A firm that rents out racing drones by the hour needs a small quadcopter that a pilot flies through video goggles. Its customers are mostly beginners: the aircraft hit gates, poles and the ground many times a day, and are stuffed into a field case between heats. Staff change broken propellers beside the track, and reset each aircraft's settings over a cable without opening it. Repairs are done in a small workshop.

It flies outdoors in dry weather, from damp grass and gritty tarmac. Many customers also want a film of their flight, so it must carry a stripped action camera besides the pilot's own. The firm already stocks batteries and pilot's cameras, and the aircraft has to take them. It comes ready to bind to the customer's radio, without a battery.

| Target or limit | Value |
|---|---|
| Volume | 400 a year |
| Class | 2.5-inch propellers (63 mm) |
| Mass with battery and action camera | under 250 g, the limit for light drones |
| Full thrust against that weight | at least 4 to 1 |
| Room in the case, propellers on, battery off | 175 mm wide, 210 mm long, 90 mm high |
| Battery | 14.8 V, 550 mAh, 67 g; XT30 connector, 30 A at most |
| Pilot's camera | 14 mm wide, M2 threads in both sides; view adjustable from 15 to 35 degrees upward |
| Action camera | 30 g, one 3 mm hinge lug on an M3 cross bolt |
| Flat landing | 50 g |
| Knock on the action camera | 20 N forward |
| Control and video range | 150 m |
| Settings cable | micro-USB, plug body 10.6 x 8.5 mm |
| Propeller change | 3 minutes, one hand key |
| Air temperature | 0 to 40 °C |

---

**What 250 g leaves room for**

The battery and action camera take 97 g. I budget 122 g for the dry aircraft, 219 g in all. Adding up the pieces with cables and board copper brings the dry mass nearer 140 g, so I reckon with 237 g. A 50 g landing on the budget mass puts 0.219 x 9.81 x 50 / 4 = 27 N on each motor. At the 250 g limit it is 31 N, and I size the arms for that.

Beginners would like rings round the propellers. Four rings 65 mm across, 10 mm high and 1 mm thick weigh about 10 g in plastic. That makes 247 g before anything holds them up, so the propellers stay open. Bare blades cut, so besides the radio's arming switch the flight controller stops the motors in a crash; what sets this off has to be tested.

**How close the propellers can stand**

The motors stand on a square at ±46 mm, a diagonal of 130 mm. The propellers then span 155 mm and clear the body by about 2 mm. Moved in by 2 mm on each axis, the front pair would strike the nose. Moved out to the 175 mm limit, the arms would be 14 mm longer and less than half as stiff.

The arms are one piece with the 3 mm bottom plate. Separate arms could be changed singly, but each needs a bolted overlap, with its mass and a joint that works loose. The price is that a bent arm means stripping the aircraft.

Each arm is 6 mm wide. It is blended into the plate on both sides, and the farther blend ends 41 mm from the motor's centre. Counting on no help from the nearer one, 31 N gives at most 31 x 41 / (6 x 3² / 6) = 141 MPa. Aluminium 7075-T6 yields near 480 MPa. Carbon laminate would save some 17 g over both plates. I take aluminium because the sum stays under the mass limit without that saving, and because an overloaded arm stays visibly bent, which staff can spot between customers.

The top plate is 2 mm thick and carries the battery. In the landing 33 N sits mid-span between posts 73 mm apart. At the weakest section, across the window and strap slots, 10.6 mm of width remains: 33 x 73 / 4 / (10.6 x 2² / 6) = 85 MPa. Both plates are routed from sheet. The bottom plate takes a 3 mm cutter. The top one needs a 1.5 mm cutter for its 1.8 mm vents.

Four turned 7075 posts, 3.5 mm in diameter, hold the plates 20 mm apart. That height takes both circuit boards and the pilot's camera.

**Thrust without melting the plug**

The propellers sit straight on bought 1404 outrunners of 3,800 rpm/V, which give 2.5 mN·m per ampere. I estimate 2.7 N each at 9.4 A, so the motor makes 9.4 x 2.5 = 23.5 mN·m before losses, against a peak of 28. Its continuous rating is 12 mN·m, so full thrust is for seconds only. The speed controller is meant for 12 A a channel.

At full battery voltage the four motors would overload the XT30. I therefore limit them to 11 V in the flight controller's settings: 4 x 9.4 x 11 / 14.8 = 28 A from the battery. A current shunt lets the controller hold the 30 A limit. This protection lives in settings, and a reset that dropped it could melt the plug and start a fire. So both limits and the crash stop are built into the firmware as defaults, which a reset brings back.

Each propeller is a push fit on the 1.5 mm shaft, with two M2 screws into the bell. The screws carry the torque, and one 1.5 mm key undoes them.

**Two cameras in the nose**

The pilot's camera hangs between two cheeks that slide over the front posts. Two M2 side screws squeeze the cheeks onto its case, and two slopes on the sill below stop it at 10 and 40 degrees. At 40 degrees the lens rises 1.8 mm above the underside of the top plate, so that plate is forked round it.

The action camera's bolt stands 8.4 mm above the top plate. A 20 N knock forward gives 168 N·mm, which lifts the back of the mount. Screws at the front alone would leave that end free, so a third comes up from below into a heel. If the mount tips about the fork's root, 6.6 mm ahead, the heel screw pulls 168 / 6.6 = 25 N.

**Bodywork that gets hit**

Nose, side panels, skid, camera mount and tail mount are printed in PETG; 400 a year doesn't justify a mould for each. A rubbery TPU would survive more crashes. But the panels have 1.2 mm walls beside turning propellers, and the mounts hold heat-set inserts and a pinch clamp, so I choose stiffness and accept that panels, nose and skid crack and become spares. Each is shaped to print on a flat face. The panels have no screws: a tongue sits in the nose, an eye on the rear post, and the parts above trap both.

**Boards, wires and antennas**

The speed controller lies lowest, near the motor wires, with the flight controller above it. Both stand on four M2 screws at 20 x 20 mm, on silicone grommets that soften vibration for the gyro. Three wires run along each arm under tape and enter below a hood in the panel. The battery lead is tied to a tab at the tail.

Metal plates screen radio, so both antennas go outside. An upright video antenna would stand 100 mm high, too tall for the case. Leaning aft at 40 degrees above level, it reaches 76 mm. The receiver's antenna is tied to the rear right arm.

Assembly runs upward: motors, stack screws, radio modules on foam tape, speed controller and its soldering, flight controller, posts with the skid, nose and camera, panels, tail mount, top plate, propellers. For repair, the lead's tie is cut and four screws free the top plate; with its antenna unplugged, the tail mount then slides up and the panels follow. Only 4.5 mm separates the boards, so a motor change also means lifting the flight controller.

**Against the brief**

- Mass: to be weighed. The sum is about 237 g, only 13 g under the limit, and leaves out most of the components on both boards. If it comes out over, the plates must change to carbon.
- Thrust: 4 x 2.7 / (0.237 x 9.81) = 4.6 to 1; to be tested, since 2.7 N is an estimate.
- Case: met, at 155 x 190 x 76 mm.
- Battery current: to be tested. It is 28 A at 14.8 V with the limit set, but below 13.8 V the shunt's limit must hold it to 30 A.
- Battery fit: open. The XT30 suits, but the firm must give the pack's size before deck and strap can be checked.
- Binding: open. The receiver needs an ExpressLRS radio at 2.4 GHz; the firm must say whether its customers have one.
- Pilot's view: met, 10 to 40 degrees. The screws' grip in a crash is to be tested.
- Action camera: met for one 3 mm lug, which has 0.3 mm of play in a 3.3 mm gap. With the left prong 1.6 mm slimmer, the gap would be 4.9 mm and need 1.9 mm of washers. That prong is solid out to the hinge's left end, 9.9 mm in all, because across a slot there the bolt would bend the outer part instead of gripping. A two-lug camera won't fit.
- Landing: met in arms and top plate; to be tested in the printed parts.
- Knock: to be tested. It pulls 25 N on the heel insert if it acts at the bolt's height, and more if it strikes higher on the camera before the hinge slips.
- Range: to be tested. One limb of the receiver's antenna crosses close under a metal arm, which may detune it; if so, the antenna must move clear.
- Settings cable: to be tested on a first print. The side window is 12.5 x 10 mm, which passes even a square-cornered plug through its 2 mm corners and leaves 0.75 mm above and below. At 11.5 x 9 mm it would leave only 0.25 mm there, and need a plug whose own corners are rounded by about 1 mm. The flight controller is drawn bare, without its USB socket.
- Propeller change: two screws, to be timed.
- Temperature, damp and grit: to be tested. The boards are open to the air. The speed controller's half bridges make the most heat there, so they must be measured on the bench and in flight.

Other weak spots are mine too. With 13 g at its end an arm rings near 285 Hz, or 17,000 rpm, not far above hover at about 15,000, so vibration needs checking early; if the flight controller can't filter it out, the arms must be stiffer. The lens stands 6 to 7 mm ahead of the cheeks and meets a pole before they do. It needs a guard that reaches past it, narrow enough to clear the propellers. The heads of the motor and stack screws touch the ground and will wear, and the receiver's antenna all but touches it, so lower feet are needed. The skid and the front of the camera mount are held only by a 0.2 mm rim under each screw head, and need wider heads. The battery lead passes over the edge of the rear right propeller, which can cut it and short the pack if the tie slips. It must rise between the rear propellers instead, held clear of both; where to hold it has to be tried with a pack.

**Still open**

The model that follows still has the battery lead over the propeller, and lacks the lens guard, lower feet and wider heads.

- Holding up release: the battery lead's path, those three changes, the firm's answers on pack size and radios, the weighing, and the test of what sets off the crash stop.
- Due on the first print: a try with the settings cable.

design.py (build123d, millimetres) builds the pieces and their assembly, and ends with product, the parts list, where each made piece names the folder of its shop programs. Its other words: bodies: what moves as one, the first standing still; joins: how the copies of a body hold; joints: a tree, each at 0 in the pose drawn; stops: copies that meet at the end of a range; cables: drawn only; order: each copy with the way it comes from, and how far; show: about six seconds of the product at work; yearly: how many are made in a year; spec: the ratings, loads, sizes and flows of such a product; drives: what moves each axis; tools: tool points with their payload; balances: it walks, flies, swims or balances. Part 1 of 2:

FILE: design.py
"""2.5-inch FPV racing quadcopter. The nose points to -y, so the aircraft's left side is +x."""
from math import cos, radians, sin, sqrt, tan

from build123d import *


UP = (Align.CENTER, Align.CENTER, Align.MIN)
DOWN = (Align.CENTER, Align.CENTER, Align.MAX)
M2, M2_PITCH, M2_CLEAR, M2_CORE = 2, 0.4, 2.2, 1.6

# Frame: a true X of 130 mm
MOTOR_XY = 46
ARM_L = MOTOR_XY / cos(radians(45))
ARM_W, ARM_BLEND = 6, 5
BOTTOM_Z, BOTTOM_T, TOP_T = 2, 3, 2
POST_D, POST_L = 3.5, 20
POST_THREAD = 6
DECK_Z = BOTTOM_Z + BOTTOM_T
TOP_Z = DECK_Z + POST_L
ROOF_Z = TOP_Z + TOP_T
FRONT_POST, REAR_POST = (11, -35), (10.5, 38)
NOSE_Y, TAIL_Y = -38, 41
NOSE_HALF, WAIST_HALF, TAIL_HALF = 14, 17.8, 13.5
HIP_HALF = 19
CORNER_R = 3
PAD_LOBE_R, PAD_BLEND = 3.2, 4
CLIP_HOLE = 4.6
STACK_PITCH = 20  # 20 x 20 mm M2 board pattern
BELLY_WINDOWS = ((0, -20.5, 14, 7), (0, 0, 12, 12))  # x, y, width, length
BELLY_WINDOW_R = 2

# Top plate
TOP_HALF, TOP_REAR = 13.3, 40.5
FORK_W, FORK_ROOT, FORK_R = 4, -29, 1
TAB_R, TAB_Y = 6.5, 41.5
TIE_HOLE = 3.2
WINDOW_FRONT, WINDOW_REAR = (12, -2.5, 4.5), (10, 12.5)  # width, from y, to y; width, to y
WINDOW_R = 1
VENT_L, VENT_W, VENT_Y, VENT_PITCH = 10, 1.8, 21.2, 3.1
SLOT_X, SLOT_W = 10, 2
SLOTS = ((-9, 1), (2.5, 28))  # from y, to y

# Nose, chin skid and action camera mount
CHEEK_IN, CHEEK_OUT, CHEEK_REAR, CHEEK_R = 7.7, 14.2, -25.5, 2.8
CHEEK_PAD_D = 5
PRINT_PLAY, PRINT_HOLE = 0.15, 2.4  # play a side, and an M2 clearance hole, in printed pieces
CAMERA_SCREW_X, CAMERA_SCREW_BORE = 12.7, 4  # the heads lie sunk in the cheeks
TONGUE_X, TONGUE_T, TONGUE_L = 11, 1.6, 2  # a side panel's hold in the nose
SKID_T, SKID_REAR, SKID_FOOT_D = 1.2, -28, 6.4
SKID_SEAT_D, SKID_SEAT_H = 4, 1.2
MOUNT_T, MOUNT_NOTCH_Y, MOUNT_APEX_Y, MOUNT_APEX_R = 2, -31.5, -17.5, 10
PRONGS = ((-7.3, -4.9), (-1.6, 8.3))  # from x, to x; a 3 mm lug goes between
PRONG_Y, PRONG_H, PRONG_R, PRONG_FLARE, PRONG_EDGE_R = -26, 8.4, 4, 0.6, 0.5
PRONG_HOLE = 3.2  # M3 cross bolt of a stripped action camera
HEEL, HEEL_D, HEEL_H = (1.6, -22.4), 5, 4.2  # boss behind the broad prong, screwed down from under the deck
INSERT_D, INSERT_L = 3, 3  # M2 heat-set insert
LIMITER_D, LIMITER_HOLE = 3, 3.1  # brass sleeves carry the front screws' clamp past the plastic

# Side panels and tail mount
PANEL_WALL = 1.2
PANEL_FRONT, PANEL_REAR = -33.5, 35
PANEL_LINE = ((CHEEK_OUT + PANEL_WALL, CHEEK_REAR), (17.2, -12), (WAIST_HALF, 5), (WAIST_HALF, 20), (16.2, 30), (13.2, REAR_POST[1]))
SHOULDER_Z, SHOULDER_X = 22.5, 15.2
PANEL_CHIN_Z, PANEL_TOP_ENDS, PANEL_TOE = 17, (-26, 27), -29.5
HOOD_ROOT_X, HOOD_TIP_R = 11, 4
HOODS = {  # y: rows of height, x of the tip, half length at the root
    -18.5: ((0, 23.5, 13.5), (4, 23, 13.5), (12, 16.5, 8)),
    20: ((0, 25, 13.5), (5, 25, 13.5), (13, 17.5, 8)),
}
COAX_NOTCH, COAX_NOTCH_Y = (3, 3.2), 12.5
TUNNEL_W, TUNNEL = 4.8, ((18, 7), (27, 4), (34, 1.8))  # along the arm, height
USB_WINDOW = (12.5, 10)  # passes a USB micro-B plug of 10.6 x 8.5, even with square corners
SLEEVE_D, EYE_H = 5.7, 4
TAIL_BAR_T, TAIL_BAR_H = 3, 6
SOCKET_W, SOCKET_L, SOCKET_PLAY, COAX_WAY = 8, 10, 0.04, 3.1  # the U.FL plug passes through the coax's way
SOCKET_SLIT, SLIT_FROM = 1, 3
PINCH_AT, PINCH_OFF, PINCH_R = 7, 3.8, 3  # the pinch screw along the antenna and below it; the jaws round it

# Bought motor, 1404 and 3800 KV; z from the underside of its base
MOTOR_H, BELL_D = 12.5, 18.2
MOTOR_PCD = 9  # four M2 on a 9 mm circle
FOOT_D, FOOT_H, SCALLOP_R = 13.5, 3, 2.5
TUBE_D, TUBE_H, COLLAR_D, TUBE_BORE = 6.4, 9, 6.8, 4.2
BEARING_BORE, BEARING_D, BEARING_W = 2, 5, 2.5  # MR52ZZ
STATOR_D, STATOR_H, STATOR_Z, TEETH = 14, 4, 4.4, 9
YOKE_D, TOOTH_W, SHOE_T, SLOT_GAP = 8, 1.3, 0.5, 1.1
COIL_T, COIL_END = 0.7, 0.8
AIR_GAP, POLES, MAGNET_H, MAGNET_ARC = 0.2, 12, 5, 24
COMB_H = 1
RING_Z, RING_H = 3.5, 7.2
RING_BORE = 16.8
CAP_Z, BOSS_D = 9.8, 2.8
RIM_H, RIM_BEVEL, SEAT_D = 0.4, 0.6, 9
SPOKES, SPOKE_W, CAP_WINDOW, CAP_WINDOW_R = 6, 1.5, (4.6, 7.2), 1.1
SHAFT_D, SHAFT_TAIL = 2, 1.5
STUB_D, STUB_L = 1.5, 5
SHIM_D, SHIM_T = 3, 0.2
CLIP_GROOVE, CLIP_D, CLIP_T, GROOVE_W = 1.5, 4, 0.4, 0.45  # DIN 6799 1.5
BREAK = 0.2

# Bought propeller: T-mount hub, a push fit on the motor's 1.5 mm shaft, with two M2 screws 5 mm apart
PROP_D, BLADES = 63, 6
HUB_D, HUB_H, HUB_DRAFT, PIN_DRAFT = 11, 5.5, 1, 0.6
HUB_DISH_D, HUB_DISH = 9.4, 0.4
PROP_SCREW_PITCH, PROP_HOLE, PROP_BORE = 5, M2_CLEAR, STUB_D - 0.01
MOUTH_D, MOUTH_L = 1.8, 0.4  # the bore's lead-in
HUB_POCKET_D, HUB_POCKET_AT = 2, 3.2
BLADE_ROWS = (  # radius; y of the trailing and the leading edge; their heights; camber; thickness
    (4.4, -1.5, 2.5, 1.6, 4, 0.2, 2.1),
    (8, -1.5, 3.9, 1.4, 4.5, 0.3, 1.7),
    (12, -1.6, 5.4, 1.2, 4.9, 0.4, 1.4),
    (17, -1.9, 6.5, 1.1, 5, 0.5, 1.2),
    (22, -2.5, 6.8, 1.1, 4.9, 0.5, 1.1),
    (27, -3.4, 6.2, 1.2, 4.5, 0.4, 1),
    (32, -4.5, 4.6, 1.3, 3.9, 0.3, 0.9),
)
TRAILING_EDGE, TIP_R = 0.3, 1.3
ROTORS = (  # name, x, y, 1 if it turns anticlockwise from above, angle of its screws
    ("front right", -MOTOR_XY, -MOTOR_XY, 1, 9),
    ("front left", MOTOR_XY, -MOTOR_XY, -1, -57),
    ("rear left", MOTOR_XY, MOTOR_XY, 1, 60),
    ("rear right", -MOTOR_XY, MOTOR_XY, -1, -8),
)

# Flight camera: 14 mm nano case with M2 side threads
CAMERA_Y, CAMERA_Z, CAMERA_TILT, TILT_RANGE = -31, 14, 25, (10, 40)
CAMERA_W, CAMERA_L, CAMERA_THREAD = 14, 10, 3
LENS_D, LENS_FRONT, LOCK_D, LOCK_T, GLASS_D = 14, 12.2, 15, 1, 5.6
PUPIL_D, BEZEL_D = 2.8, 6.4
VENT_HOLE, VENT_AT = 0.6, (1.2, -4)  # pinhole in the case's top: x, and along the view from the pivot
CAMERA_SOCKET = Location(Plane((-3.5, -3, -CAMERA_L / 2), x_dir=(1, 0, 0), z_dir=(0, 1, 0)))  # JST SH, three ways, in its back

# Board stack
NUT_H, LOCK_NUT_H = 1.6, 2.2
BOARD_T, BOARD_HOLE, BOARD_R = 1.6, 3, 2
GROMMET_D, GROMMET_FLANGE = 4.4, 2.25  # flanges of 2.5, squeezed by a tenth
GROMMET_H = BOARD_T + 2 * GROMMET_FLANGE
ESC_Z = DECK_Z + NUT_H + GROMMET_FLANGE
FC_Z = ESC_Z + GROMMET_H
USB_Z = FC_Z + BOARD_T + 1.2
ESC_HALF, ESC_FRONT, ESC_REAR = 14.8, -17.2, 22.5
SHELF_HALF, SHELF_Y = 2.5, 33.5  # the capacitor is tied down on this tongue of the board
PHASE_X, PHASE_Y, PHASE_HOLE = 13.2, (14.4, 5.7, 1.9), 1
BATTERY_PAD, BATTERY_HOLE = (5.7, 19.3), 2.2
CAP_PITCH, CAP_PAD_Y, CAP_HOLE = 3.5, 20.3, 0.9
FC_HALF, FC_FRONT, FC_REAR = 14, -15, 14.5
SH_PITCH, SH_DEPTH, SH_H, SH_PLUG_OUT, SH_GRIP = 1, 4.3, 2.9, 2, 0.04  # JST SH, 1 mm pitch
SOCKETS = {  # ways, x and y of the mouth, z of the board's face, 1 on top or -1 beneath, 1 facing aft or -1 forward
    "esc": (7, 0, ESC_FRONT + 1, ESC_Z + BOARD_T, 1, -1),
    "harness": (7, 0, FC_FRONT + 0.7, FC_Z + BOARD_T, 1, -1),
    "video": (6, 0.5, FC_REAR - 0.7, FC_Z + BOARD_T, 1, 1),
    "receiver": (4, -3, FC_REAR - 0.7, FC_Z, -1, 1),
}

# Rear bay
PAD_W, PAD_L, PAD_T, BAY_Y = 24, 11, 1, 28.7
MODULE_Z, MODULE_T = DECK_Z + PAD_T, 0.8
VTX_X, VTX_SIZE, VTX_CAN_H = 5, (15, 12), 2
RX_X, RX_SIZE, RX_CHIP_H = -8.2, (10, 11), 1
VTX_COAX, RX_COAX = (4.2, 3.9), (-3, 1)  # U.FL sockets, from each module's middle; both are open from above
UFL_D, UFL_H, UFL_PLUG_D, UFL_MATED, UFL_TAIL = 2, 1.25, 2.5, 2, 3
CAN_D, CAN_L, CAN_Y, LEG_D = 8, 12, 23.5, 0.6
CAN_Z = ESC_Z + BOARD_T + CAN_D / 2

# Antennas, battery lead, strap and ties
MAST_ROOT, MAST_RISE, MAST_LEAN = (-4.2, 38.5, 11.2), 40, 4.4
MAST_D, MAST_L, BOOT_D, BOOT_L = 3, 66, 3.6, 28
DISC_D, DISC_T, DISC_AT = 11.8, 1, 70.5
HEAD_D, HEAD_H, HEAD_AT = 22, 7, 81.5
HEAD_RECESS_D, HEAD_RECESS = 16, 0.5
AERIAL_AT, AERIAL_OUT, AERIAL_Z = 40, 6.5, 1.4  # along the arm, beside it, height
AERIAL_LIMB, AERIAL_WIRE, AERIAL_TIP = 21, 1, (2.7, 8.5)
AERIAL_STEM_D, AERIAL_STEM_L = 3, 9
TIE_W, TIE_T, TIE_HEAD, ARM_TIE_AT = 2.5, 1, (4, 4, 2.8), 35
TAIL_TIE_TURN = 20
MOTOR_WIRE, LEAD_D, SIGNAL_WIRE, COAX = 1.2, 2.6, 0.7, 1.1
TAPE_L, TAPE_T, TAPE_AT = 11, 0.3, (42, 42, 42, 48)
XT30_W, XT30_T, XT30_L, XT30_PITCH = 10.2, 5.2, 13, 5  # XT30 plug with pins
PLUG_AT, PLUG_AXIS, PLUG_ACROSS = (-19.7, 32, 73.3), (0.08, -0.38, 0.92), (0.3, 0.86, 0.35)
SHRINK_L = 8
CUP_D, CUP_L = 2.7, 3  # solder cups
STRAP_Y, STRAP_W, STRAP_T = 14, 12, 1.4
BUCKLE_FOOT, BUCKLE_L, BUCKLE_LEAN, BUCKLE_WIRE = (13.6, 36), 11.5, 16, 1.4
STRAP_ARCH = ((-12.6, 33, 0), (-16.6, 42, 0), (-17.2, 53, 0), (-13.4, 61, 1.5), (-4, 63, 2.5), (5.6, 58.5, 2), (11.4, 52.5, 0.5))  # x, z, lift of its front edge
STRAP_END = ((13.6, 54.5, 2), (8.6, 61.5, 5), (2, 66.8, 7), (-5, 68.4, 6), (-14.2, 63.8, 1.5), (-18.8, 53.3, 0))  # x, z, lift of its front edge


def both_sides(*points):
    return [(side * x, y) for x, y in points for side in (-1, 1)]


def polar(r, angle):
    return r * cos(radians(angle)), r * sin(radians(angle))


def corners(sketch, *points):
    """The sketch's vertices that lie nearest to the given points."""
    return [sketch.vertices().sort_by_distance((x, y, 0))[0] for x, y in points]


def rim(part, radius, z):
    """The round edges of that radius at that height."""
    return [e for e in part.edges().filter_by(GeomType.CIRCLE) if abs(e.radius - radius) < 1e-4 and abs(e.arc_center.Z - z) < 1e-4]


POSTS = both_sides(FRONT_POST, REAR_POST)
STACK = both_sides((STACK_PITCH / 2, -STACK_PITCH / 2), (STACK_PITCH / 2, STACK_PITCH / 2))
MOTOR_HOLES = [polar(MOTOR_PCD / 2, 90 * k) for k in range(4)]
BELL_HOLES = both_sides((PROP_SCREW_PITCH / 2, 0))
ARM_ANGLES = (225, 315, 45, 135)


# ---------------------------------------------------------------- frame

def make_bottom_plate():
    """Plate with its four arms in one piece."""
    lobe = MOTOR_PCD / 2 * cos(radians(45))
    waist = lobe + ((PAD_LOBE_R + PAD_BLEND) ** 2 - lobe ** 2) ** 0.5
    with BuildSketch() as arm:
        with Locations((ARM_L, 0)):  # motor pad: a lobe round each screw, with blends between
            Polygon(*[polar(MOTOR_PCD / 2 if k % 2 else waist, 45 * k) for k in range(-3, 4)], align=None)
            with Locations(*[polar(waist, angle) for angle in (-90, 0, 90)]):
                Circle(PAD_BLEND, mode=Mode.SUBTRACT)
            with PolarLocations(MOTOR_PCD / 2, 4, start_angle=45):
                Circle(PAD_LOBE_R)
        with Locations((ARM_L / 2, 0)):
            Rectangle(ARM_L, ARM_W)
        fillet(corners(arm, *[(ARM_L - lobe - PAD_LOBE_R, side * ARM_W / 2) for side in (-1, 1)]), PAD_BLEND)
    with BuildPart() as plate:
        with BuildSketch() as outline:
            half = [(NOSE_HALF, NOSE_Y), (NOSE_HALF, -NOSE_HALF), (WAIST_HALF, -WAIST_HALF), (WAIST_HALF, WAIST_HALF), (HIP_HALF, HIP_HALF), (TAIL_HALF, REAR_POST[1]), (TAIL_HALF, TAIL_Y)]
            Polygon(*half, *[(-x, y) for x, y in half[::-1]], align=None)
            fillet(corners(outline, *both_sides(half[0], half[-1])), CORNER_R - 0.5)
            with PolarLocations(0, 4, start_angle=45):
                add(arm.sketch)
            step = ARM_W / 2 / cos(radians(45))
            fillet(corners(outline, *both_sides((NOSE_HALF, -NOSE_HALF - step), (WAIST_HALF, step - WAIST_HALF), (WAIST_HALF, WAIST_HALF - step))), ARM_BLEND)
            fillet(corners(outline, *both_sides((WAIST_HALF, WAIST_HALF + step))), CORNER_R)
            for x, y, width, length in BELLY_WINDOWS:
                with Locations((x, y)):
                    RectangleRounded(width, length, BELLY_WINDOW_R, mode=Mode.SUBTRACT)
        extrude(amount=BOTTOM_T)
        with Locations(*POSTS, *STACK):
            Hole(M2_CLEAR / 2)
        with Locations(*[(x, y) for _, x, y, _, _ in ROTORS]):
            Hole(CLIP_HOLE / 2)
            with Locations(*MOTOR_HOLES):
                Hole(M2_CLEAR / 2)
    return plate.part


def make_top_plate():
    """Battery deck, forked round the camera, with a tab for the lead's tie."""
    fork_in, fork_out = FRONT_POST[0] - FORK_W / 2, FRONT_POST[0] + FORK_W / 2
    with BuildPart() as plate:
        with BuildSketch() as outline:
            half = [(fork_in, FORK_ROOT), (fork_in, NOSE_Y), (fork_out, NOSE_Y), (fork_out, CHEEK_REAR), (TOP_HALF, CHEEK_REAR + 3), (TOP_HALF, TOP_REAR)]
            Polygon(*half, *[(-x, y) for x, y in half[::-1]], align=None)
            fillet(corners(outline, *both_sides(*half[:3])), FORK_R)
            fillet(corners(outline, *both_sides(half[-1])), CORNER_R - 0.5)
            with Locations((0, TAB_Y)):
                Circle(TAB_R)
            fillet(corners(outline, *both_sides((TAB_R, TOP_REAR))), 1.5)
            with BuildSketch(mode=Mode.SUBTRACT) as window:
                (wide, front, middle), (narrow, rear) = WINDOW_FRONT, WINDOW_REAR
                with Locations((0, (front + middle) / 2)):
                    RectangleRounded(wide, middle - front, 2 * WINDOW_R)
                with Locations((0, rear / 2)):
                    RectangleRounded(narrow, rear, WINDOW_R)
                fillet(corners(window, *both_sides((narrow / 2, middle - 0.3))), WINDOW_R)
            with Locations((0, VENT_Y)), GridLocations(0, VENT_PITCH, 1, 3):
                SlotOverall(VENT_L, VENT_W, mode=Mode.SUBTRACT)
            for front, rear in SLOTS:
                with Locations(*both_sides((SLOT_X, (front + rear) / 2))):
                    SlotOverall(rear - front, SLOT_W, rotation=90, mode=Mode.SUBTRACT)
        extrude(amount=TOP_T)
        with Locations(*POSTS, HEEL):
            Hole(M2_CLEAR / 2)
        with Locations((0, TAB_Y)):
            Hole(TIE_HOLE / 2)
    return plate.part


def make_standoff():
    with BuildPart() as post:
        Cylinder(POST_D / 2, POST_L, align=UP)
        chamfer(post.edges().filter_by(GeomType.CIRCLE), BREAK)
        for end in (Plane.XY.offset(POST_L), Plane(origin=(0, 0, 0), z_dir=(0, 0, -1))):
            with Locations(end):
                Cylinder(M2 / 2, POST_THREAD, align=DOWN, mode=Mode.SUBTRACT)
                Cylinder(M2_CORE / 2, POST_THREAD + 1.5, align=DOWN, mode=Mode.SUBTRACT)
    return post.part


# ---------------------------------------------------------------- printed body; z from the piece's underside

def make_nose():
    """Two cheeks over the front standoffs, joined by a sill whose two slopes stop the camera's tilt."""
    pivot = CAMERA_Z - DECK_Z
    low, high = TILT_RANGE
    ridge = CAMERA_W / 2 / cos(radians((high - low) / 2))
    ridge_y, ridge_z = CAMERA_Y - ridge * sin(radians((high + low) / 2)), pivot - ridge * cos(radians((high + low) / 2))
    with BuildPart() as nose:
        with BuildSketch() as plan:
            with Locations((0, (NOSE_Y + CHEEK_REAR) / 2)):
                Rectangle(2 * CHEEK_OUT, CHEEK_REAR - NOSE_Y)
            fillet(plan.vertices().group_by(Axis.Y)[0], CHEEK_R)
        extrude(amount=POST_L + TOP_T)
        with BuildSketch(Plane.YZ):  # the camera's room above the sill
            Polygon((NOSE_Y, ridge_z + (ridge_y - NOSE_Y) * tan(radians(low))), (ridge_y, ridge_z), (ridge_y + (ridge_z - 0.8) / tan(radians(high)), 0.8),
                    (ridge_y + (ridge_z - 0.8) / tan(radians(high)), 0), (CHEEK_REAR, 0), (CHEEK_REAR, ROOF_Z), (NOSE_Y, ROOF_Z), align=None)
        extrude(amount=CHEEK_IN, both=True, mode=Mode.SUBTRACT)
        with BuildSketch(Plane((0, CAMERA_Y, pivot), x_dir=(1, 0, 0), z_dir=(0, -cos(radians(low)), sin(radians(low)))).offset(CAMERA_L / 2 - 0.5)):
            Circle(LOCK_D / 2 + 0.15)  # scoop for the lens
        extrude(amount=LENS_FRONT, mode=Mode.SUBTRACT)
        with BuildSketch(Plane.XY.offset(POST_L)):  # bed for the top plate's fork
            with Locations(*both_sides(FRONT_POST)):
                Rectangle(FORK_W + 2 * PRINT_PLAY, 2 * (CHEEK_REAR - NOSE_Y))
            with Locations(*both_sides((CHEEK_OUT, NOSE_Y))):
                Rectangle(FORK_W, CHEEK_R + 1)
            with Locations((0, FORK_ROOT - FORK_R)):
                Rectangle(2 * FRONT_POST[0], CHEEK_REAR - NOSE_Y, align=(Align.CENTER, Align.MIN))
        extrude(amount=TOP_T, mode=Mode.SUBTRACT)
        for side in (-1, 1):
            with Locations(Plane((side * CHEEK_IN, CAMERA_Y, pivot), z_dir=(-side, 0, 0))):  # pads that bear on the camera
                Cone(CHEEK_PAD_D / 2 + CHEEK_IN - CAMERA_W / 2, CHEEK_PAD_D / 2, CHEEK_IN - CAMERA_W / 2, align=UP)
        with Locations(Plane.YZ * Pos(CAMERA_Y, pivot)):
            Cylinder(PRINT_HOLE / 2, 4 * CHEEK_OUT, mode=Mode.SUBTRACT)
        for side in (-1, 1):
            with Locations(Plane((side * CAMERA_SCREW_X, CAMERA_Y, pivot), z_dir=(side, 0, 0))):
                Cylinder(CAMERA_SCREW_BORE / 2, CHEEK_OUT, align=UP, mode=Mode.SUBTRACT)
        with BuildSketch(), Locations(*both_sides((TONGUE_X, CHEEK_REAR))):  # grooves for the side panels
            Rectangle(TONGUE_T + 2 * PRINT_PLAY, 2 * (TONGUE_L + 2 * PRINT_PLAY))
        extrude(amount=POST_L, mode=Mode.SUBTRACT)
        with Locations(*both_sides(FRONT_POST)):
            Hole(POST_D / 2 + PRINT_PLAY)
            Cone(POST_D / 2 + 0.5, POST_D / 2, 0.5, align=UP, mode=Mode.SUBTRACT)
    return nose.part


def make_chin_skid():
    """Guards the bottom plate's front edge; its two feet hide the screw heads."""
    with BuildPart() as skid:
        with BuildSketch(Plane.XY.offset(BOTTOM_Z)):
            with Locations((0, (NOSE_Y + SKID_REAR) / 2)):
                RectangleRounded(2 * NOSE_HALF, SKID_REAR - NOSE_Y, CORNER_R - 0.5)
        extrude(amount=-SKID_T)
        with Locations(*both_sides(FRONT_POST)):
            Cone(SKID_FOOT_D / 2 - 0.5, SKID_FOOT_D / 2, BOTTOM_Z, align=UP)
            Cylinder(SKID_SEAT_D / 2, SKID_SEAT_H, align=UP, mode=Mode.SUBTRACT)
            Hole(LIMITER_HOLE / 2)
    return skid.part


def prong(left, right):
    """One of the action camera's prongs, with rounded edges."""
    with BuildPart() as one:
        with BuildSketch(Plane.YZ.offset(left)):
            with Locations((PRONG_Y, PRONG_H)):
                Circle(PRONG_R)
            Polygon((MOUNT_NOTCH_Y + 0.4, 1), (PRONG_Y + PRONG_R - 0.6, 1), (PRONG_Y + PRONG_R, PRONG_H), (PRONG_Y - PRONG_R, PRONG_H), align=None)
            make_hull()
        extrude(amount=right - left)
        fillet([edge for face in one.faces().filter_by(Axis.X) for edge in face.edges() if edge.center().Z > MOUNT_T], PRONG_EDGE_R)
        with Locations(Plane.YZ * Pos(PRONG_Y, PRONG_H)):
            Hole(PRONG_HOLE / 2)
    return one.part


def make_camera_mount():
    """Two prongs for an action camera's lug, one of them broad, on a foot that the two front screws and a third under its heel hold to the deck."""
    prongs = [prong(left, right) for left, right in PRONGS]
    with BuildPart() as mount:
        with BuildSketch() as plan:
            half = [(CHEEK_IN, MOUNT_NOTCH_Y), (CHEEK_IN, NOSE_Y), (CHEEK_OUT, NOSE_Y), (CHEEK_OUT, CHEEK_REAR)]
            Polygon(*half, (0, MOUNT_APEX_Y), *[(-x, y) for x, y in half[::-1]], align=None)
            fillet(corners(plan, (0, MOUNT_APEX_Y)), MOUNT_APEX_R)
            fillet(corners(plan, *both_sides(half[2])), CHEEK_R)
            fillet(corners(plan, *both_sides(half[1], half[3])), 1)
        extrude(amount=MOUNT_T)
        chamfer(mount.faces().sort_by(Axis.Z)[-1].edges(), 0.4)
        add(prongs)
        for left, right in PRONGS:
            with BuildSketch(Plane.XZ.offset(PRONG_FLARE - PRONG_Y)):  # flared root
                Polygon((left - PRONG_FLARE, MOUNT_T), (right + PRONG_FLARE, MOUNT_T), (right, MOUNT_T + 2 * PRONG_FLARE), (left, MOUNT_T + 2 * PRONG_FLARE), align=None)
            extrude(amount=PRONG_R - PRONG_FLARE, both=True)
        with Locations(HEEL):
            Cylinder(HEEL_D / 2, HEEL_H, align=UP)
            Cylinder(INSERT_D / 2, INSERT_L, align=UP, mode=Mode.SUBTRACT)
            Cylinder(PRINT_HOLE / 2, INSERT_L + 0.6, align=UP, mode=Mode.SUBTRACT)
        with Locations(*both_sides(FRONT_POST)):
            Hole(LIMITER_HOLE / 2)
    return mount.part


def panel_plan(inset):
    """All that lies inside the side panel's outer line, less inset."""
    line = [(x - inset, y) for x, y in PANEL_LINE]
    with BuildSketch() as plan:
        with BuildLine():
            Spline(*line, tangents=((0, 1), (-0.45, 1)))
            Polyline(line[-1], (0, line[-1][1]), (0, NOSE_Y), (line[0][0], NOSE_Y), line[0])
        make_face()
    return plan.sketch


def make_left_panel():
    """Closes the body's side: a shoulder against the top plate, a hood over each arm's wires, a tongue in the nose and an eye on the rear standoff."""
    height, shoulder, edge = POST_L + TOP_T, SHOULDER_Z - DECK_Z, TOP_HALF + PRINT_PLAY
    outside, inside = panel_plan(0), panel_plan(PANEL_WALL)
    with BuildPart() as room:
        extrude(inside, amount=height)
        with BuildSketch(Plane.XZ):
            Polygon((0, 0), (WAIST_HALF, 0), (WAIST_HALF, POST_L - (WAIST_HALF - edge)), (edge, POST_L), (edge, height), (0, height), align=None)
        extrude(amount=TAIL_Y, both=True, mode=Mode.INTERSECT)
        with Locations((0, CHEEK_REAR + 2 * PRINT_PLAY, 0)):
            Box(2 * (CHEEK_OUT + PRINT_PLAY), CHEEK_REAR - NOSE_Y, height, align=(Align.CENTER, Align.MAX, Align.MIN))
    with BuildPart() as panel:
        extrude(outside, amount=height)
        with BuildSketch(Plane.XZ):
            with BuildLine():
                Polyline((SHOULDER_X, height), (0, height), (0, 0), (WAIST_HALF + 0.3, 0), (WAIST_HALF + 0.3, shoulder))
                RadiusArc((SHOULDER_X, height), (WAIST_HALF + 0.3, shoulder), 6)
            make_face()
        extrude(amount=TAIL_Y, both=True, mode=Mode.INTERSECT)
        with BuildSketch(Plane.YZ):
            Polygon((PANEL_TOE, 0), (TAIL_Y, 0), (TAIL_Y, EYE_H), (PANEL_REAR, EYE_H), (PANEL_REAR, PANEL_CHIN_Z - DECK_Z), (PANEL_TOP_ENDS[1], height),
                    (PANEL_TOP_ENDS[0], height), (PANEL_FRONT, PANEL_CHIN_Z - DECK_Z), (PANEL_FRONT, CAMERA_Z - DECK_Z - CAMERA_SCREW_BORE), align=None)
        extrude(amount=2 * WAIST_HALF, mode=Mode.INTERSECT)
        for y, rows in HOODS.items():
            for z, tip, length in rows:
                with BuildSketch(Plane.XY.offset(z)) as row:
                    Polygon((HOOD_ROOT_X, y - length), (tip, y), (HOOD_ROOT_X, y + length), align=None)
                    fillet(row.vertices().sort_by(Axis.X)[-1], HOOD_TIP_R)
            loft()
        add(room.part, mode=Mode.SUBTRACT)
        for angle in (-45, 45):
            with BuildSketch(Plane((0, 0, 0), x_dir=(*polar(1, angle), 0), z_dir=(*polar(1, angle - 90), 0))):
                Polygon((TUNNEL[0][0], 0), (TUNNEL[-1][0], 0), *TUNNEL[::-1], align=None)
            extrude(amount=TUNNEL_W / 2, both=True, mode=Mode.SUBTRACT)
        with Locations(REAR_POST):
            Cylinder(SLEEVE_D / 2 + 0.2, EYE_H, align=UP)
            Hole(POST_D / 2 + PRINT_PLAY)
        with BuildSketch(), Locations((TONGUE_X - TONGUE_T / 2, CHEEK_REAR + 2 * PRINT_PLAY)):
            Rectangle(CHEEK_OUT + PANEL_WALL / 2 - TONGUE_X + TONGUE_T / 2, TONGUE_T, align=(Align.MIN, Align.MIN))
            Rectangle(TONGUE_T, TONGUE_L + 2 * PRINT_PLAY, align=(Align.MIN, Align.MAX))
        extrude(amount=POST_L - 0.2)
        with BuildSketch(Plane.YZ):
            with Locations((PANEL_FRONT, CAMERA_Z - DECK_Z)):  # notch for the camera screw and its key
                SlotCenterToCenter(2 * (CAMERA_Y - PANEL_FRONT), CAMERA_SCREW_BORE)
            with Locations((0, USB_Z - DECK_Z)):
                RectangleRounded(*USB_WINDOW, 2)
            with Locations((COAX_NOTCH_Y, 0)):
                Rectangle(*COAX_NOTCH, align=(Align.CENTER, Align.MIN))
        extrude(amount=2 * WAIST_HALF, mode=Mode.SUBTRACT)
    return panel.part


def make_right_panel():
    left = make_left_panel()
    with BuildPart() as panel:
        add(mirror(left, about=Plane.YZ, mode=Mode.PRIVATE))
    return panel.part


MAST = Plane(MAST_ROOT, x_dir=(*polar(1, MAST_LEAN), 0), z_dir=(*polar(cos(radians(MAST_RISE)), 90 + MAST_LEAN), sin(radians(MAST_RISE))))
TAIL_MOUNT_Z = DECK_Z + EYE_H


def make_tail_mount():
    """Sleeves on the rear standoffs, and a socket whose slit jaws a screw draws shut on the video antenna"""
    socket = Plane(MAST.origin - Vector(0, 0, TAIL_MOUNT_Z), x_dir=MAST.x_dir, z_dir=MAST.z_dir)  # its y points down and aft
    side = Plane(socket.origin, x_dir=socket.y_dir, z_dir=socket.x_dir)  # below the antenna, along it
    with BuildPart() as mount:
        with Locations(socket):
            Cylinder(SOCKET_W / 2, SOCKET_L, align=UP)
        with BuildSketch(side) as jaws:
            Rectangle(PINCH_OFF + PINCH_R, SOCKET_L, align=(Align.MIN, Align.MIN))
            fillet(corners(jaws, (PINCH_OFF + PINCH_R, SOCKET_L)), PINCH_R)
        extrude(amount=SOCKET_W / 2, both=True)
        split(bisect_by=Plane.XY)
        with Locations((0, REAR_POST[1] + 1)):
            Box(2 * REAR_POST[0], TAIL_BAR_T, TAIL_BAR_H, align=UP)
        with Locations(*both_sides(REAR_POST)):
            Cylinder(SLEEVE_D / 2, TOP_Z - TAIL_MOUNT_Z, align=UP)
            Hole(POST_D / 2 + PRINT_PLAY)
            Cone(POST_D / 2 + 0.4, POST_D / 2, 0.4, align=UP, mode=Mode.SUBTRACT)
        with Locations(socket):
            Cylinder((BOOT_D + SOCKET_PLAY) / 2, SOCKET_L, align=UP, mode=Mode.SUBTRACT)
            Cylinder(COAX_WAY / 2, SOCKET_L, align=DOWN, mode=Mode.SUBTRACT)
            with Locations((0, 0, SOCKET_L)):
                Cone(BOOT_D / 2 - 0.1, BOOT_D / 2 + 0.4, 0.5, align=DOWN, mode=Mode.SUBTRACT)
            with Locations((0, 0, SLIT_FROM)):
                Box(SOCKET_SLIT, 2 * SOCKET_L, SOCKET_L, align=(Align.CENTER, Align.MIN, Align.MIN), mode=Mode.SUBTRACT)
        with Locations(side * Pos(PINCH_OFF, PINCH_AT, -SOCKET_W / 2)):
            Cylinder(PRINT_HOLE / 2, SOCKET_W, align=UP, mode=Mode.SUBTRACT)
            Cylinder(INSERT_D / 2, INSERT_L, align=UP, mode=Mode.SUBTRACT)
    return mount.part


def make_foam_pad():
    """Double-sided foam tape under the transmitter and the receiver"""
    with BuildPart() as pad:
        with BuildSketch():
            RectangleRounded(PAD_W, PAD_L, 1)
        extrude(amount=PAD_T)
    return pad.part


# ---------------------------------------------------------------- bought motor, balanced by its maker; z from the underside of its base

def make_motor_base():
    """Tapped foot and bearing tube; the wires leave through one of the four scallops."""
    with BuildPart() as base:
        Cylinder(FOOT_D / 2, FOOT_H, align=UP)
        Cylinder(COLLAR_D / 2, STATOR_Z, align=UP)
        Cylinder(TUBE_D / 2, TUBE_H, align=UP)
        Hole(TUBE_BORE / 2)
        with Locations((0, 0, 0), (0, 0, TUBE_H - BEARING_W)):
            Cylinder(BEARING_D / 2, BEARING_W, align=UP, mode=Mode.SUBTRACT)
        chamfer(rim(base, FOOT_D / 2, 0) + rim(base, FOOT_D / 2, FOOT_H) + rim(base, TUBE_D / 2, TUBE_H), BREAK)
        with PolarLocations(FOOT_D / 2, 4, start_angle=45):
            Cylinder(SCALLOP_R, FOOT_H, align=UP, mode=Mode.SUBTRACT)
        with Locations(*MOTOR_HOLES):
            Cylinder(M2 / 2, FOOT_H, align=UP, mode=Mode.SUBTRACT)
    return base.part


def make_stator():
    """Nine-tooth stack of coated silicon steel."""
    with BuildPart() as stator:
        with BuildSketch(Plane.XY.offset(STATOR_Z)):
            Circle(STATOR_D / 2)
            Circle(STATOR_D / 2 - SHOE_T, mode=Mode.SUBTRACT)
            with PolarLocations(STATOR_D / 2, TEETH, start_angle=180 / TEETH):
                Rectangle(4 * SHOE_T, SLOT_GAP, mode=Mode.SUBTRACT)
            with PolarLocations(0, TEETH):
                Rectangle(STATOR_D / 2 - SHOE_T / 2, TOOTH_W, align=(Align.MIN, Align.CENTER))
            Circle(YOKE_D / 2)
            Circle(TUBE_D / 2, mode=Mode.SUBTRACT)
        extrude(amount=STATOR_H)
    return stator.part


def make_winding():
    """Nine coils, and the ring of wire that links them under the stack."""
    with BuildPart() as coil:
        with BuildSketch(Plane.YZ.offset(YOKE_D / 2 + 0.1)), Locations((0, STATOR_Z + STATOR_H / 2)):
            RectangleRounded(TOOTH_W + 2 * COIL_T, STATOR_H + 2 * COIL_END, COIL_END)
            Rectangle(TOOTH_W, STATOR_H, mode=Mode.SUBTRACT)
        extrude(amount=(STATOR_D - YOKE_D) / 2 - SHOE_T - 0.3)
    with BuildPart() as winding:
        with BuildSketch(Plane.XY.offset(STATOR_Z - COIL_END + 0.1)):
            Circle(YOKE_D / 2 + 1.6)
            Circle(YOKE_D / 2 + 0.8, mode=Mode.SUBTRACT)
        extrude(amount=COIL_END - 0.3)
        with PolarLocations(0, TEETH):
            add(coil.part)
    return winding.part


def make_bearing_outer():
    with BuildPart() as ring:
        Cylinder(BEARING_D / 2, BEARING_W, align=UP)
        Hole(1.55)
        chamfer(rim(ring, BEARING_D / 2, 0) + rim(ring, BEARING_D / 2, BEARING_W), 0.15)
        for z in (0, BEARING_W - 0.2):  # the shields lie below the ring's faces
            with Locations((0, 0, z)):
                Cylinder(2.05, 0.2, align=UP, mode=Mode.SUBTRACT)
    return ring.part


def make_bearing_inner():
    with BuildPart() as ring:
        Cylinder(1.5, BEARING_W, align=UP)
        Hole(BEARING_BORE / 2)
    return ring.part


RING_TOP, MAGNET_TOP, MAGNET_R = RING_Z + RING_H, STATOR_Z + (STATOR_H + MAGNET_H) / 2, STATOR_D / 2 + AIR_GAP
CAP_PROFILE = (  # radius, z: from the bearing boss outward, round the skirt in the ring and over the top
    (BOSS_D / 2, TUBE_H), (BOSS_D / 2, CAP_Z), (MAGNET_R + 0.2, CAP_Z), (MAGNET_R + 0.2, MAGNET_TOP - COMB_H), (RING_BORE / 2, MAGNET_TOP - COMB_H), (RING_BORE / 2, RING_TOP),
    (BELL_D / 2, RING_TOP), (BELL_D / 2, RING_TOP + RIM_H), (BELL_D / 2 - RIM_BEVEL, RING_TOP + RIM_H + RIM_BEVEL), (SEAT_D / 2, MOTOR_H),
)


def cap_window():
    """One of the windows between the bell cap's spokes, centred on +x."""
    inner, outer = CAP_WINDOW
    with BuildSketch() as window:
        Circle(outer)
        Circle(inner, mode=Mode.SUBTRACT)
        root = SPOKE_W / 2 / sin(radians(180 / SPOKES))
        x, y = polar(BELL_D, 180 / SPOKES)
        Polygon((root, 0), (root + x, -y), (root + x, y), align=None, mode=Mode.INTERSECT)
        fillet(window.vertices().filter_by(lambda v: abs(v.Y) > 0.1), CAP_WINDOW_R)
    return window.sketch


def make_bell_cap():
    """Spoked cap that seats the propeller. Its skirt centres the flux ring, and is notched to a comb that spaces and stops the magnets."""
    window, magnet = cap_window(), make_magnet()
    with BuildPart() as cap:
        with BuildSketch(Plane.XZ):
            Polygon((SHAFT_D / 2, TUBE_H), *CAP_PROFILE, (SHAFT_D / 2, MOTOR_H), align=None)
        revolve(axis=Axis.Z)
        with BuildSketch(), PolarLocations(0, SPOKES):
            add(window)
        extrude(amount=MOTOR_H, mode=Mode.SUBTRACT)
        with Locations(*BELL_HOLES):
            Cylinder(M2 / 2, MOTOR_H, align=UP, mode=Mode.SUBTRACT)
        with PolarLocations(0, POLES):
            add(magnet, mode=Mode.SUBTRACT)
    return cap.part


def make_flux_ring():
    with BuildPart() as ring:
        with Locations((0, 0, RING_Z)):
            Cylinder(BELL_D / 2, RING_H, align=UP)
        Hole(RING_BORE / 2)
        chamfer(rim(ring, BELL_D / 2, RING_Z) + rim(ring, RING_BORE / 2, RING_TOP), BREAK)
    return ring.part


def make_magnet():
    """One of twelve, with north and south inward by turns."""
    with BuildPart() as magnet:
        with BuildSketch(Plane.XZ), Locations((MAGNET_R, MAGNET_TOP)):
            Rectangle(RING_BORE / 2 - MAGNET_R, MAGNET_H, align=(Align.MIN, Align.MAX))
        revolve(axis=Axis.Z, revolution_arc=MAGNET_ARC)
    return magnet.part


def make_motor_shaft():
    """Journal, clip groove and the propeller's 1.5 mm pilot."""
    with BuildPart() as shaft:
        with Locations((0, 0, MOTOR_H)):
            Cylinder(SHAFT_D / 2, SHAFT_TAIL + MOTOR_H, align=DOWN)
            Cylinder(STUB_D / 2, STUB_L, align=UP)
        chamfer(rim(shaft, SHAFT_D / 2, -SHAFT_TAIL) + rim(shaft, STUB_D / 2, MOTOR_H + STUB_L), BREAK)
        with BuildSketch(Plane.XY.offset(-SHIM_T)):
            Circle(SHAFT_D)
            Circle(CLIP_GROOVE / 2, mode=Mode.SUBTRACT)
        extrude(amount=-GROOVE_W, mode=Mode.SUBTRACT)
    return shaft.part


def make_shim():
    with BuildPart() as shim:
        Cylinder(SHIM_D / 2, SHIM_T, align=DOWN)
        Hole(SHAFT_D / 2 + 0.02)
    return shim.part


def make_clip():
    with BuildPart() as clip:
        with BuildSketch():
            Circle(CLIP_D / 2)
            Circle(CLIP_GROOVE / 2, mode=Mode.SUBTRACT)
            Polygon((0, -0.64), (0.5, -0.64), (CLIP_D / 2, -0.9), (CLIP_D / 2, 0.9), (0.5, 0.64), (0, 0.64), align=None, mode=Mode.SUBTRACT)
        extrude(amount=CLIP_T)
    return clip.part


# ---------------------------------------------------------------- bought propeller

def camber_point(row, s):
    """The point (y, z) of a blade section's middle line at the share s of its chord, from the leading edge."""
    _, back, front, back_z, front_z, camber, _ = row
    return front + (back - front) * s, front_z + (back_z - front_z) * s + 4 * camber * s * (1 - s)


def aerofoil(row):
    """A section's outline from the trailing edge, over the back, round the nose and along the face: NACA four-digit thickness on the middle line."""
    points = []
    for k in range(-8, 9):
        s = (k / 8) ** 2
        half = 5 * (row[-1] - 0.3 * TRAILING_EDGE) * (0.2969 * sqrt(s) - 0.126 * s - 0.3516 * s ** 2 + 0.2843 * s ** 3 - 0.1036 * s ** 4) + s * TRAILING_EDGE / 2
        y, z = camber_point(row, s)
        points.append((row[0], y, z + half if k < 0 else z - half))
    return Wire([Edge.make_spline([Vector(p) for p in points], parameters=list(range(len(points)))), Edge.make_line(points[-1], points[0])])


def blade():
    """A twisted, cambered blade along +x, with its leading edge toward +y."""
    sections = [Face(aerofoil(row)) for row in BLADE_ROWS]
    with BuildPart() as one:
        loft(sections)
        with BuildSketch(Plane.XY.offset(-1)) as plan:  # the round tip and its corners
            with BuildLine():
                back, front = Spline(*[(r[0] - 0.1, r[1] - 0.2) for r in BLADE_ROWS]), Spline(*[(r[0] - 0.1, r[2] + 0.2) for r in BLADE_ROWS])
                Line(back @ 0, front @ 0)
                Line(back @ 1, front @ 1)
            make_face()
            Circle(PROP_D / 2, mode=Mode.INTERSECT)
            Circle(HUB_DISH_D / 2 + 0.3, mode=Mode.SUBTRACT)
            fillet(plan.vertices().filter_by(lambda v: v.X > PROP_D / 4 and abs(v.Y) > 1), TIP_R + 0.2)
        extrude(amount=HUB_H + 2, mode=Mode.INTERSECT)
    return one.part


def make_propeller_ccw():
    one = blade()
    with BuildPart() as prop:
        Cone(HUB_D / 2, HUB_D / 2 - HUB_H * tan(radians(HUB_DRAFT)), HUB_H, align=UP)
        with Locations((0, 0, HUB_H)):
            Cone(HUB_DISH_D / 2 - 0.2, HUB_DISH_D / 2, HUB_DISH, align=DOWN, mode=Mode.SUBTRACT)
        with BuildSketch():
            with Locations(*BELL_HOLES):
                Circle(PROP_HOLE / 2)
            with PolarLocations(HUB_POCKET_AT, 2, start_angle=90):
                Circle(HUB_POCKET_D / 2)
        extrude(amount=HUB_H, taper=-PIN_DRAFT, mode=Mode.SUBTRACT)
        Hole(PROP_BORE / 2)
        Cone(MOUTH_D / 2, PROP_BORE / 2 - 0.04, MOUTH_L, align=UP, mode=Mode.SUBTRACT)
        with PolarLocations(0, BLADES, start_angle=180 / BLADES):
            add(one)
    return prop.part


def make_propeller_cw():
    other = make_propeller_ccw()
    with BuildPart() as prop:
        add(mirror(other, about=Plane.XZ, mode=Mode.PRIVATE))
    return prop.part


# ---------------------------------------------------------------- boards and what they carry

PHASE_PADS = [(sx * PHASE_X, sy * y) for sx, sy in ((-1, -1), (1, -1), (1, 1), (-1, 1)) for y in PHASE_Y]  # three a rotor
CAMERA_PADS, CAMERA_PAD_HOLE = [(-12.4, y) for y in (-5.2, -3.2, -1.2)], 0.7


def make_speed_controller():
    """Four-in-one speed controller, bare, with a shelf for the capacitor"""
    with BuildPart() as board:
        with BuildSketch() as outline:
            half = [(ESC_HALF, ESC_FRONT), (ESC_HALF, ESC_REAR), (SHELF_HALF, ESC_REAR), (SHELF_HALF, SHELF_Y)]
            Polygon(*half, *[(-x, y) for x, y in half[::-1]], align=None)
            fillet(outline.vertices(), BOARD_R / 2)
        extrude(amount=BOARD_T)
        for places, d in ((STACK, BOARD_HOLE), (PHASE_PADS, PHASE_HOLE), (both_sides(BATTERY_PAD), BATTERY_HOLE), (both_sides((CAP_PITCH / 2, CAP_PAD_Y)), CAP_HOLE)):
            with Locations(*places):
                Hole(d / 2)
    return board.part


def make_flight_controller():
    """Flight controller, bare."""
    with BuildPart() as board:
        with BuildSketch(), Locations((0, (FC_FRONT + FC_REAR) / 2)):
            RectangleRounded(2 * FC_HALF, FC_REAR - FC_FRONT, BOARD_R)
        extrude(amount=BOARD_T)
        for places, d in ((STACK, BOARD_HOLE), (CAMERA_PADS, CAMERA_PAD_HOLE)):
            with Locations(*places):
                Hole(d / 2)
    return board.part


def make_grommet():
    with BuildPart() as grommet:
        Cylinder(GROMMET_D / 2, GROMMET_H, align=UP)
        chamfer(grommet.edges().filter_by(GeomType.CIRCLE), 0.3)
        with BuildSketch(Plane.XY.offset(GROMMET_FLANGE)):
            Circle(GROMMET_D)
            Circle(BOARD_HOLE / 2, mode=Mode.SUBTRACT)
        extrude(amount=BOARD_T, mode=Mode.SUBTRACT)
        Hole(M2 / 2 + 0.03)
    return grommet.part


def make_socket(ways):
    """JST SH side-entry socket: its mouth lies on y = 0 and faces +y."""
    with BuildPart() as socket:
        Box((ways + 2) * SH_PITCH, SH_DEPTH, SH_H, align=(Align.CENTER, Align.MAX, Align.MIN))
        with Locations((0, 0, 0.7)):
            Box((ways + 0.6) * SH_PITCH, 3, 1.8, align=(Align.CENTER, Align.MAX, Align.MIN), mode=Mode.SUBTRACT)
        with Locations((0, -SH_DEPTH, 0)), GridLocations(SH_PITCH, 0, ways, 1):
            Box(0.3, 0.7, 0.8, align=(Align.CENTER, Align.MAX, Align.MIN))
    return socket.part


def make_plug(ways):
    with BuildPart() as plug:
        with Locations((0, 0, 0.7)):
            Box((ways + 0.6) * SH_PITCH + SH_GRIP, 3, 1.8, align=(Align.CENTER, Align.MAX, Align.MIN))
        with Locations((0, 0, 0.3)):
            Box((ways + 2) * SH_PITCH, SH_PLUG_OUT, SH_H - 0.3, align=(Align.CENTER, Align.MIN, Align.MIN))
    return plug.part


def socket_place(name):
    _, x, y, z, face, way = SOCKETS[name]
    return Location(Plane((x, y, z), x_dir=(way * face, 0, 0), z_dir=(0, 0, face)))


def make_capacitor():
    """Lies along +y from the origin, its legs bent down into the board."""
    with BuildPart() as capacitor:
        Cylinder(CAN_D / 2, CAN_L, rotation=(-90, 0, 0), align=UP)
        fillet(capacitor.edges().filter_by(GeomType.CIRCLE), 0.6)
        for x in (-CAP_PITCH / 2, CAP_PITCH / 2):
            with BuildLine() as leg:
                FilletPolyline((x, 0, 0), (x, CAP_PAD_Y - CAN_Y, 0), (x, CAP_PAD_Y - CAN_Y, ESC_Z - CAN_Z - 0.5), radius=1)
            with BuildSketch(Plane(leg.line @ 0, z_dir=leg.line % 0)):
                Circle(LEG_D / 2)
            sweep(path=leg.line)
    return capacitor.part


def make_transmitter():
    with BuildPart() as module:
        Box(*VTX_SIZE, MODULE_T, align=UP)
        with Locations((2.4, -1.6, MODULE_T)):
            Box(6.6, 7, VTX_CAN_H, align=UP)  # shield
        with Locations((*VTX_COAX, MODULE_T)):
            Cylinder(UFL_D / 2, UFL_H, align=UP)
    return module.part


def make_receiver():
    with BuildPart() as module:
        Box(*RX_SIZE, MODULE_T, align=UP)
        with Locations((1.5, 2, MODULE_T)):
            Box(5, 5, RX_CHIP_H, align=UP)
        with Locations((*RX_COAX, MODULE_T)):
            Cylinder(UFL_D / 2, UFL_H, align=UP)
    return module.part


def make_coax_plug():
    """U.FL plug on a socket that stands on z = 0; its lead leaves along +x."""
    with BuildPart() as plug:
        with Locations((0, 0, UFL_MATED)):
            Cylinder(UFL_PLUG_D / 2, UFL_MATED - 0.3, align=DOWN)
            Box(UFL_TAIL, COAX + 0.3, COAX + 0.3, align=(Align.MIN, Align.CENTER, Align.MAX))
        Cylinder((UFL_D - SH_GRIP) / 2, UFL_H, align=UP, mode=Mode.SUBTRACT)
    return plug.part

# ---------------------------------------------------------------- camera; it looks along +z, with its pivot on x

def make_camera_case():
    with BuildPart() as case:
        with BuildSketch():
            RectangleRounded(CAMERA_W, CAMERA_W, 1)
        extrude(amount=CAMERA_L / 2, both=True)
        for side in (-1, 1):
            with Locations(Plane((side * CAMERA_W / 2, 0, 0), z_dir=(side, 0, 0))):
                Cylinder(M2 / 2, CAMERA_THREAD, align=DOWN, mode=Mode.SUBTRACT)
        with Locations(Plane((VENT_AT[0], CAMERA_W / 2, VENT_AT[1]), z_dir=(0, 1, 0))):
            Cylinder(VENT_HOLE / 2, 1, align=DOWN, mode=Mode.SUBTRACT)
        with Locations(CAMERA_SOCKET * Pos(0, 0, 0.7)):
            Box((3 + 0.6) * SH_PITCH, 3, 1.8, align=(Align.CENTER, Align.MAX, Align.MIN), mode=Mode.SUBTRACT)
    return case.part


def make_lens_lock_ring():
    with BuildPart() as ring:
        with Locations((0, 0, CAMERA_L / 2)):
            Cylinder(LOCK_D / 2, LOCK_T, align=UP)
        Hole(6)
    return ring.part


def make_lens_barrel():
    back = CAMERA_L / 2 + LOCK_T
    with BuildPart() as barrel:
        with BuildSketch(Plane.XZ):
            Polygon((0, CAMERA_L / 2), (6, CAMERA_L / 2), (6, back), (LENS_D / 2, back), (LENS_D / 2, LENS_FRONT - 0.6), (LENS_D / 2 - 0.6, LENS_FRONT), (4.4, LENS_FRONT),
                    (4, LENS_FRONT - 0.5), (GLASS_D / 2, LENS_FRONT - 0.5), (GLASS_D / 2, LENS_FRONT - 1.5), (0, LENS_FRONT - 1.5), align=None)
        revolve(axis=Axis.Z)
        with Locations((0, 0, LENS_FRONT - 0.5)):  # bezel round the glass
            Cylinder(BEZEL_D / 2, 0.3, align=UP)
            Cylinder(GLASS_D / 2, 0.3, align=UP, mode=Mode.SUBTRACT)
        with Locations((0, 0, LENS_FRONT - 1.5)):  # aperture behind it
            Cylinder(PUPIL_D / 2, 2, align=DOWN, mode=Mode.SUBTRACT)
        with Locations((0, 0, LENS_FRONT - 1.2)), PolarLocations(LENS_D / 2, 24):  # grip flutes
            Box(0.5, 0.7, 2.5, align=DOWN, mode=Mode.SUBTRACT)
    return barrel.part


def make_lens_glass():
    with BuildPart() as glass:
        with BuildSketch(Plane.XZ):
            with BuildLine():
                Polyline((0, LENS_FRONT), (0, LENS_FRONT - 1.5), (GLASS_D / 2, LENS_FRONT - 1.5), (GLASS_D / 2, LENS_FRONT - 0.5))
                TangentArc((0, LENS_FRONT), (GLASS_D / 2, LENS_FRONT - 0.5), tangent=(1, 0))
            make_face()
        revolve(axis=Axis.Z)
    return glass.part


# ---------------------------------------------------------------- antennas, plug, strap, ties

def make_antenna_stem():
    with BuildPart() as stem:
        Cylinder(BOOT_D / 2, BOOT_L, align=UP)
        chamfer(stem.edges().filter_by(GeomType.CIRCLE), 0.25)
        Cylinder(MAST_D / 2, MAST_L, align=UP)
    return stem.part


def make_antenna_neck():
    with BuildPart() as neck:
        with Locations((0, 0, MAST_L)):
            Cylinder(MAST_D / 2, HEAD_AT + HEAD_RECESS - MAST_L, align=UP)
        for z in (DISC_AT, HEAD_AT + HEAD_RECESS):  # solder cones
            with Locations((0, 0, z)):
                Cone(MAST_D / 2, MAST_D / 2 + 0.8, 1.5, align=DOWN)
    return neck.part


def make_antenna_disc():
    with BuildPart() as disc:
        with Locations((0, 0, DISC_AT)):
            Cylinder(DISC_D / 2, DISC_T, align=UP)
            Hole(MAST_D / 2)
    return disc.part


def make_antenna_head():
    with BuildPart() as head:
        with Locations((0, 0, HEAD_AT)):
            Cylinder(HEAD_D / 2, HEAD_H, align=UP)
            fillet(head.edges().filter_by(GeomType.CIRCLE), 0.8)
            Cylinder(HEAD_RECESS_D / 2, HEAD_RECESS, align=UP, mode=Mode.SUBTRACT)
    return head.part


def make_receiver_antenna():
    """T antenna; x runs out along the arm, y across it toward the nose. The second limb lies under the arm"""
    stem_y, stem_z = (ARM_W + AERIAL_STEM_D) / 2, BOTTOM_Z + BOTTOM_T / 2
    with BuildPart() as aerial:
        with BuildSketch(Plane.XY.offset(0.3)) as hub:
            Polygon((AERIAL_AT - 3.4, ARM_W / 2), (AERIAL_AT + 1.4, ARM_W / 2), (AERIAL_AT + 0.7, AERIAL_OUT + 1.8), (AERIAL_AT - 1.6, AERIAL_OUT + 1.8), (AERIAL_AT - 3.4, AERIAL_OUT), align=None)
            fillet(hub.vertices(), 0.9)
        extrude(amount=DECK_Z - 0.5)
        fillet(aerial.faces().sort_by(Axis.Z)[-1].edges(), 0.8)
        with Locations(Plane((AERIAL_AT - 2, stem_y, stem_z), z_dir=(-1, 0, 0))):
            Cylinder(AERIAL_STEM_D / 2 - 0.01, AERIAL_STEM_L - 2, align=UP)
        with BuildSketch(Plane.XY.offset(AERIAL_Z)):
            with Locations((AERIAL_AT, AERIAL_OUT)):
                Rectangle(AERIAL_WIRE, 2 * AERIAL_LIMB - 2)
                with GridLocations(0, 2 * AERIAL_LIMB - AERIAL_TIP[1], 1, 2):
                    SlotOverall(AERIAL_TIP[1], AERIAL_TIP[0], rotation=90)
                Rectangle(AERIAL_TIP[0], 3 * AERIAL_LIMB, align=(Align.MAX, Align.CENTER), mode=Mode.SUBTRACT)
        revolve(axis=Axis((AERIAL_AT, 0, AERIAL_Z), (0, 1, 0)))
    return aerial.part


def cable_tie(bundle, head):
    """A tie drawn shut round the bundle's outline, which lies in the xy plane; head is where its ratchet stands."""
    with BuildPart() as tie:
        with BuildSketch():
            add(offset(bundle, TIE_T, mode=Mode.PRIVATE))
            add(bundle, mode=Mode.SUBTRACT)
        extrude(amount=TIE_W / 2, both=True)
        with BuildSketch(), Locations(head):
            RectangleRounded(TIE_HEAD[0], TIE_HEAD[2], 0.7, align=(Align.CENTER, Align.MIN))
        extrude(amount=TIE_HEAD[1] / 2, both=True)
    return tie.part


def arm_section():
    """The arm and the three wires on it: x across the arm, y up."""
    with BuildSketch() as section:
        Polygon((-ARM_W / 2, BOTTOM_Z), (ARM_W / 2, BOTTOM_Z), (ARM_W / 2, DECK_Z), (1.6 * MOTOR_WIRE, DECK_Z + MOTOR_WIRE + 0.1),
                (-1.6 * MOTOR_WIRE, DECK_Z + MOTOR_WIRE + 0.1), (-ARM_W / 2, DECK_Z), align=None)
    return section.sketch


def make_wire_tape():
    inside = arm_section()
    with BuildPart() as tape:
        with BuildSketch():
            add(offset(inside, TAPE_T, mode=Mode.PRIVATE))
            add(inside, mode=Mode.SUBTRACT)
        extrude(amount=TAPE_L / 2, both=True)
    return tape.part


def make_arm_tie():
    arm = arm_section()
    with BuildSketch() as bundle:
        add(arm)
        with Locations((ARM_W / 2, BOTTOM_Z + BOTTOM_T / 2)):
            Rectangle(AERIAL_STEM_D, BOTTOM_T)
            with Locations((AERIAL_STEM_D / 2, 0)):
                Circle(AERIAL_STEM_D / 2)
        Polygon((1.6 * MOTOR_WIRE, DECK_Z), ((ARM_W + AERIAL_STEM_D) / 2, DECK_Z), (1.6 * MOTOR_WIRE, DECK_Z + MOTOR_WIRE + 0.1), align=None)
    return cable_tie(bundle.sketch, Location((-ARM_W / 2 - 0.2, DECK_Z), 90))


TIE_RED, TIE_BLACK = (4.9, -LEAD_D / 2), (TAB_R + LEAD_D / 2, 0.6)  # where the leads cross the tail tie: from the hole, from the plate's underside


def make_tail_tie():
    """Through the tab's hole and round both battery leads; its head lies under the deck, clear of the pack."""
    near, r = 0.9, LEAD_D / 2 + 0.05
    with BuildSketch() as bundle:
        Polygon((near, TOP_T), (near, TIE_RED[1] - r), (TIE_RED[0] + r, TIE_RED[1] - r), (TIE_BLACK[0] + r, TIE_BLACK[1] - r / 2), (TIE_BLACK[0] + r, TOP_T + 0.05), align=None)
        fillet(bundle.vertices().filter_by(lambda v: v.X > near + 0.1), 1)
    return cable_tie(bundle.sketch, Location((near - 0.1, -TIE_HEAD[0] / 2), 90))


def make_capacitor_tie():
    """Round the capacitor and its shelf, about the can's axis"""
    floor = ESC_Z - CAN_Z
    with BuildSketch() as bundle:
        Circle(CAN_D / 2)
        Polygon((-SHELF_HALF, floor), (SHELF_HALF, floor), polar(CAN_D / 2, -15), polar(CAN_D / 2, 195), align=None)
    return cable_tie(bundle.sketch, Location((-CAN_D / 2 - 0.2, -0.5), 90))


def xt30_face(inset):
    with BuildSketch() as face:
        Rectangle(XT30_W - 2 * inset, XT30_T - 2 * inset)
        fillet(face.vertices().group_by(Axis.X)[-1], XT30_T / 2 - inset - 0.1)
        fillet(face.vertices().group_by(Axis.X)[0], 0.6 - inset / 2)
    return face.sketch


def make_plug_housing():
    """XT30 shroud: its mouth lies on z = 0 and faces +z."""
    shroud, grip, mouth = xt30_face(0), xt30_face(0.25), xt30_face(0.55)
    with BuildPart() as housing:
        extrude(shroud, amount=-(XT30_L - 4))
        extrude(grip, amount=-XT30_L)
        with Locations((0, 0, 1 - XT30_L)):
            add(extrude(shroud, amount=1, mode=Mode.PRIVATE))
        extrude(mouth, amount=-6, mode=Mode.SUBTRACT)
        with GridLocations(XT30_PITCH, 0, 2, 1):
            Hole(1)
    return housing.part


def make_plug_pin():
    with BuildPart() as pin:
        with Locations((0, 0, -0.8)):
            Cylinder(1, XT30_L - 0.8, align=DOWN)
            fillet(pin.edges().sort_by(Axis.Z)[-1], 0.6)
            Box(0.3, 2, 4, align=DOWN, mode=Mode.SUBTRACT)
        with Locations((0, 0, -XT30_L)):
            Cylinder(CUP_D / 2, CUP_L, align=DOWN)
    return pin.part


def make_shrink_sleeve():
    with BuildPart() as sleeve:
        with Locations((0, 0, -XT30_L)):
            Cone(LEAD_D / 2 + 0.5, XT30_T / 2 - 0.3, SHRINK_L, align=DOWN)
            Hole(CUP_D / 2 - 0.02)
    return sleeve.part
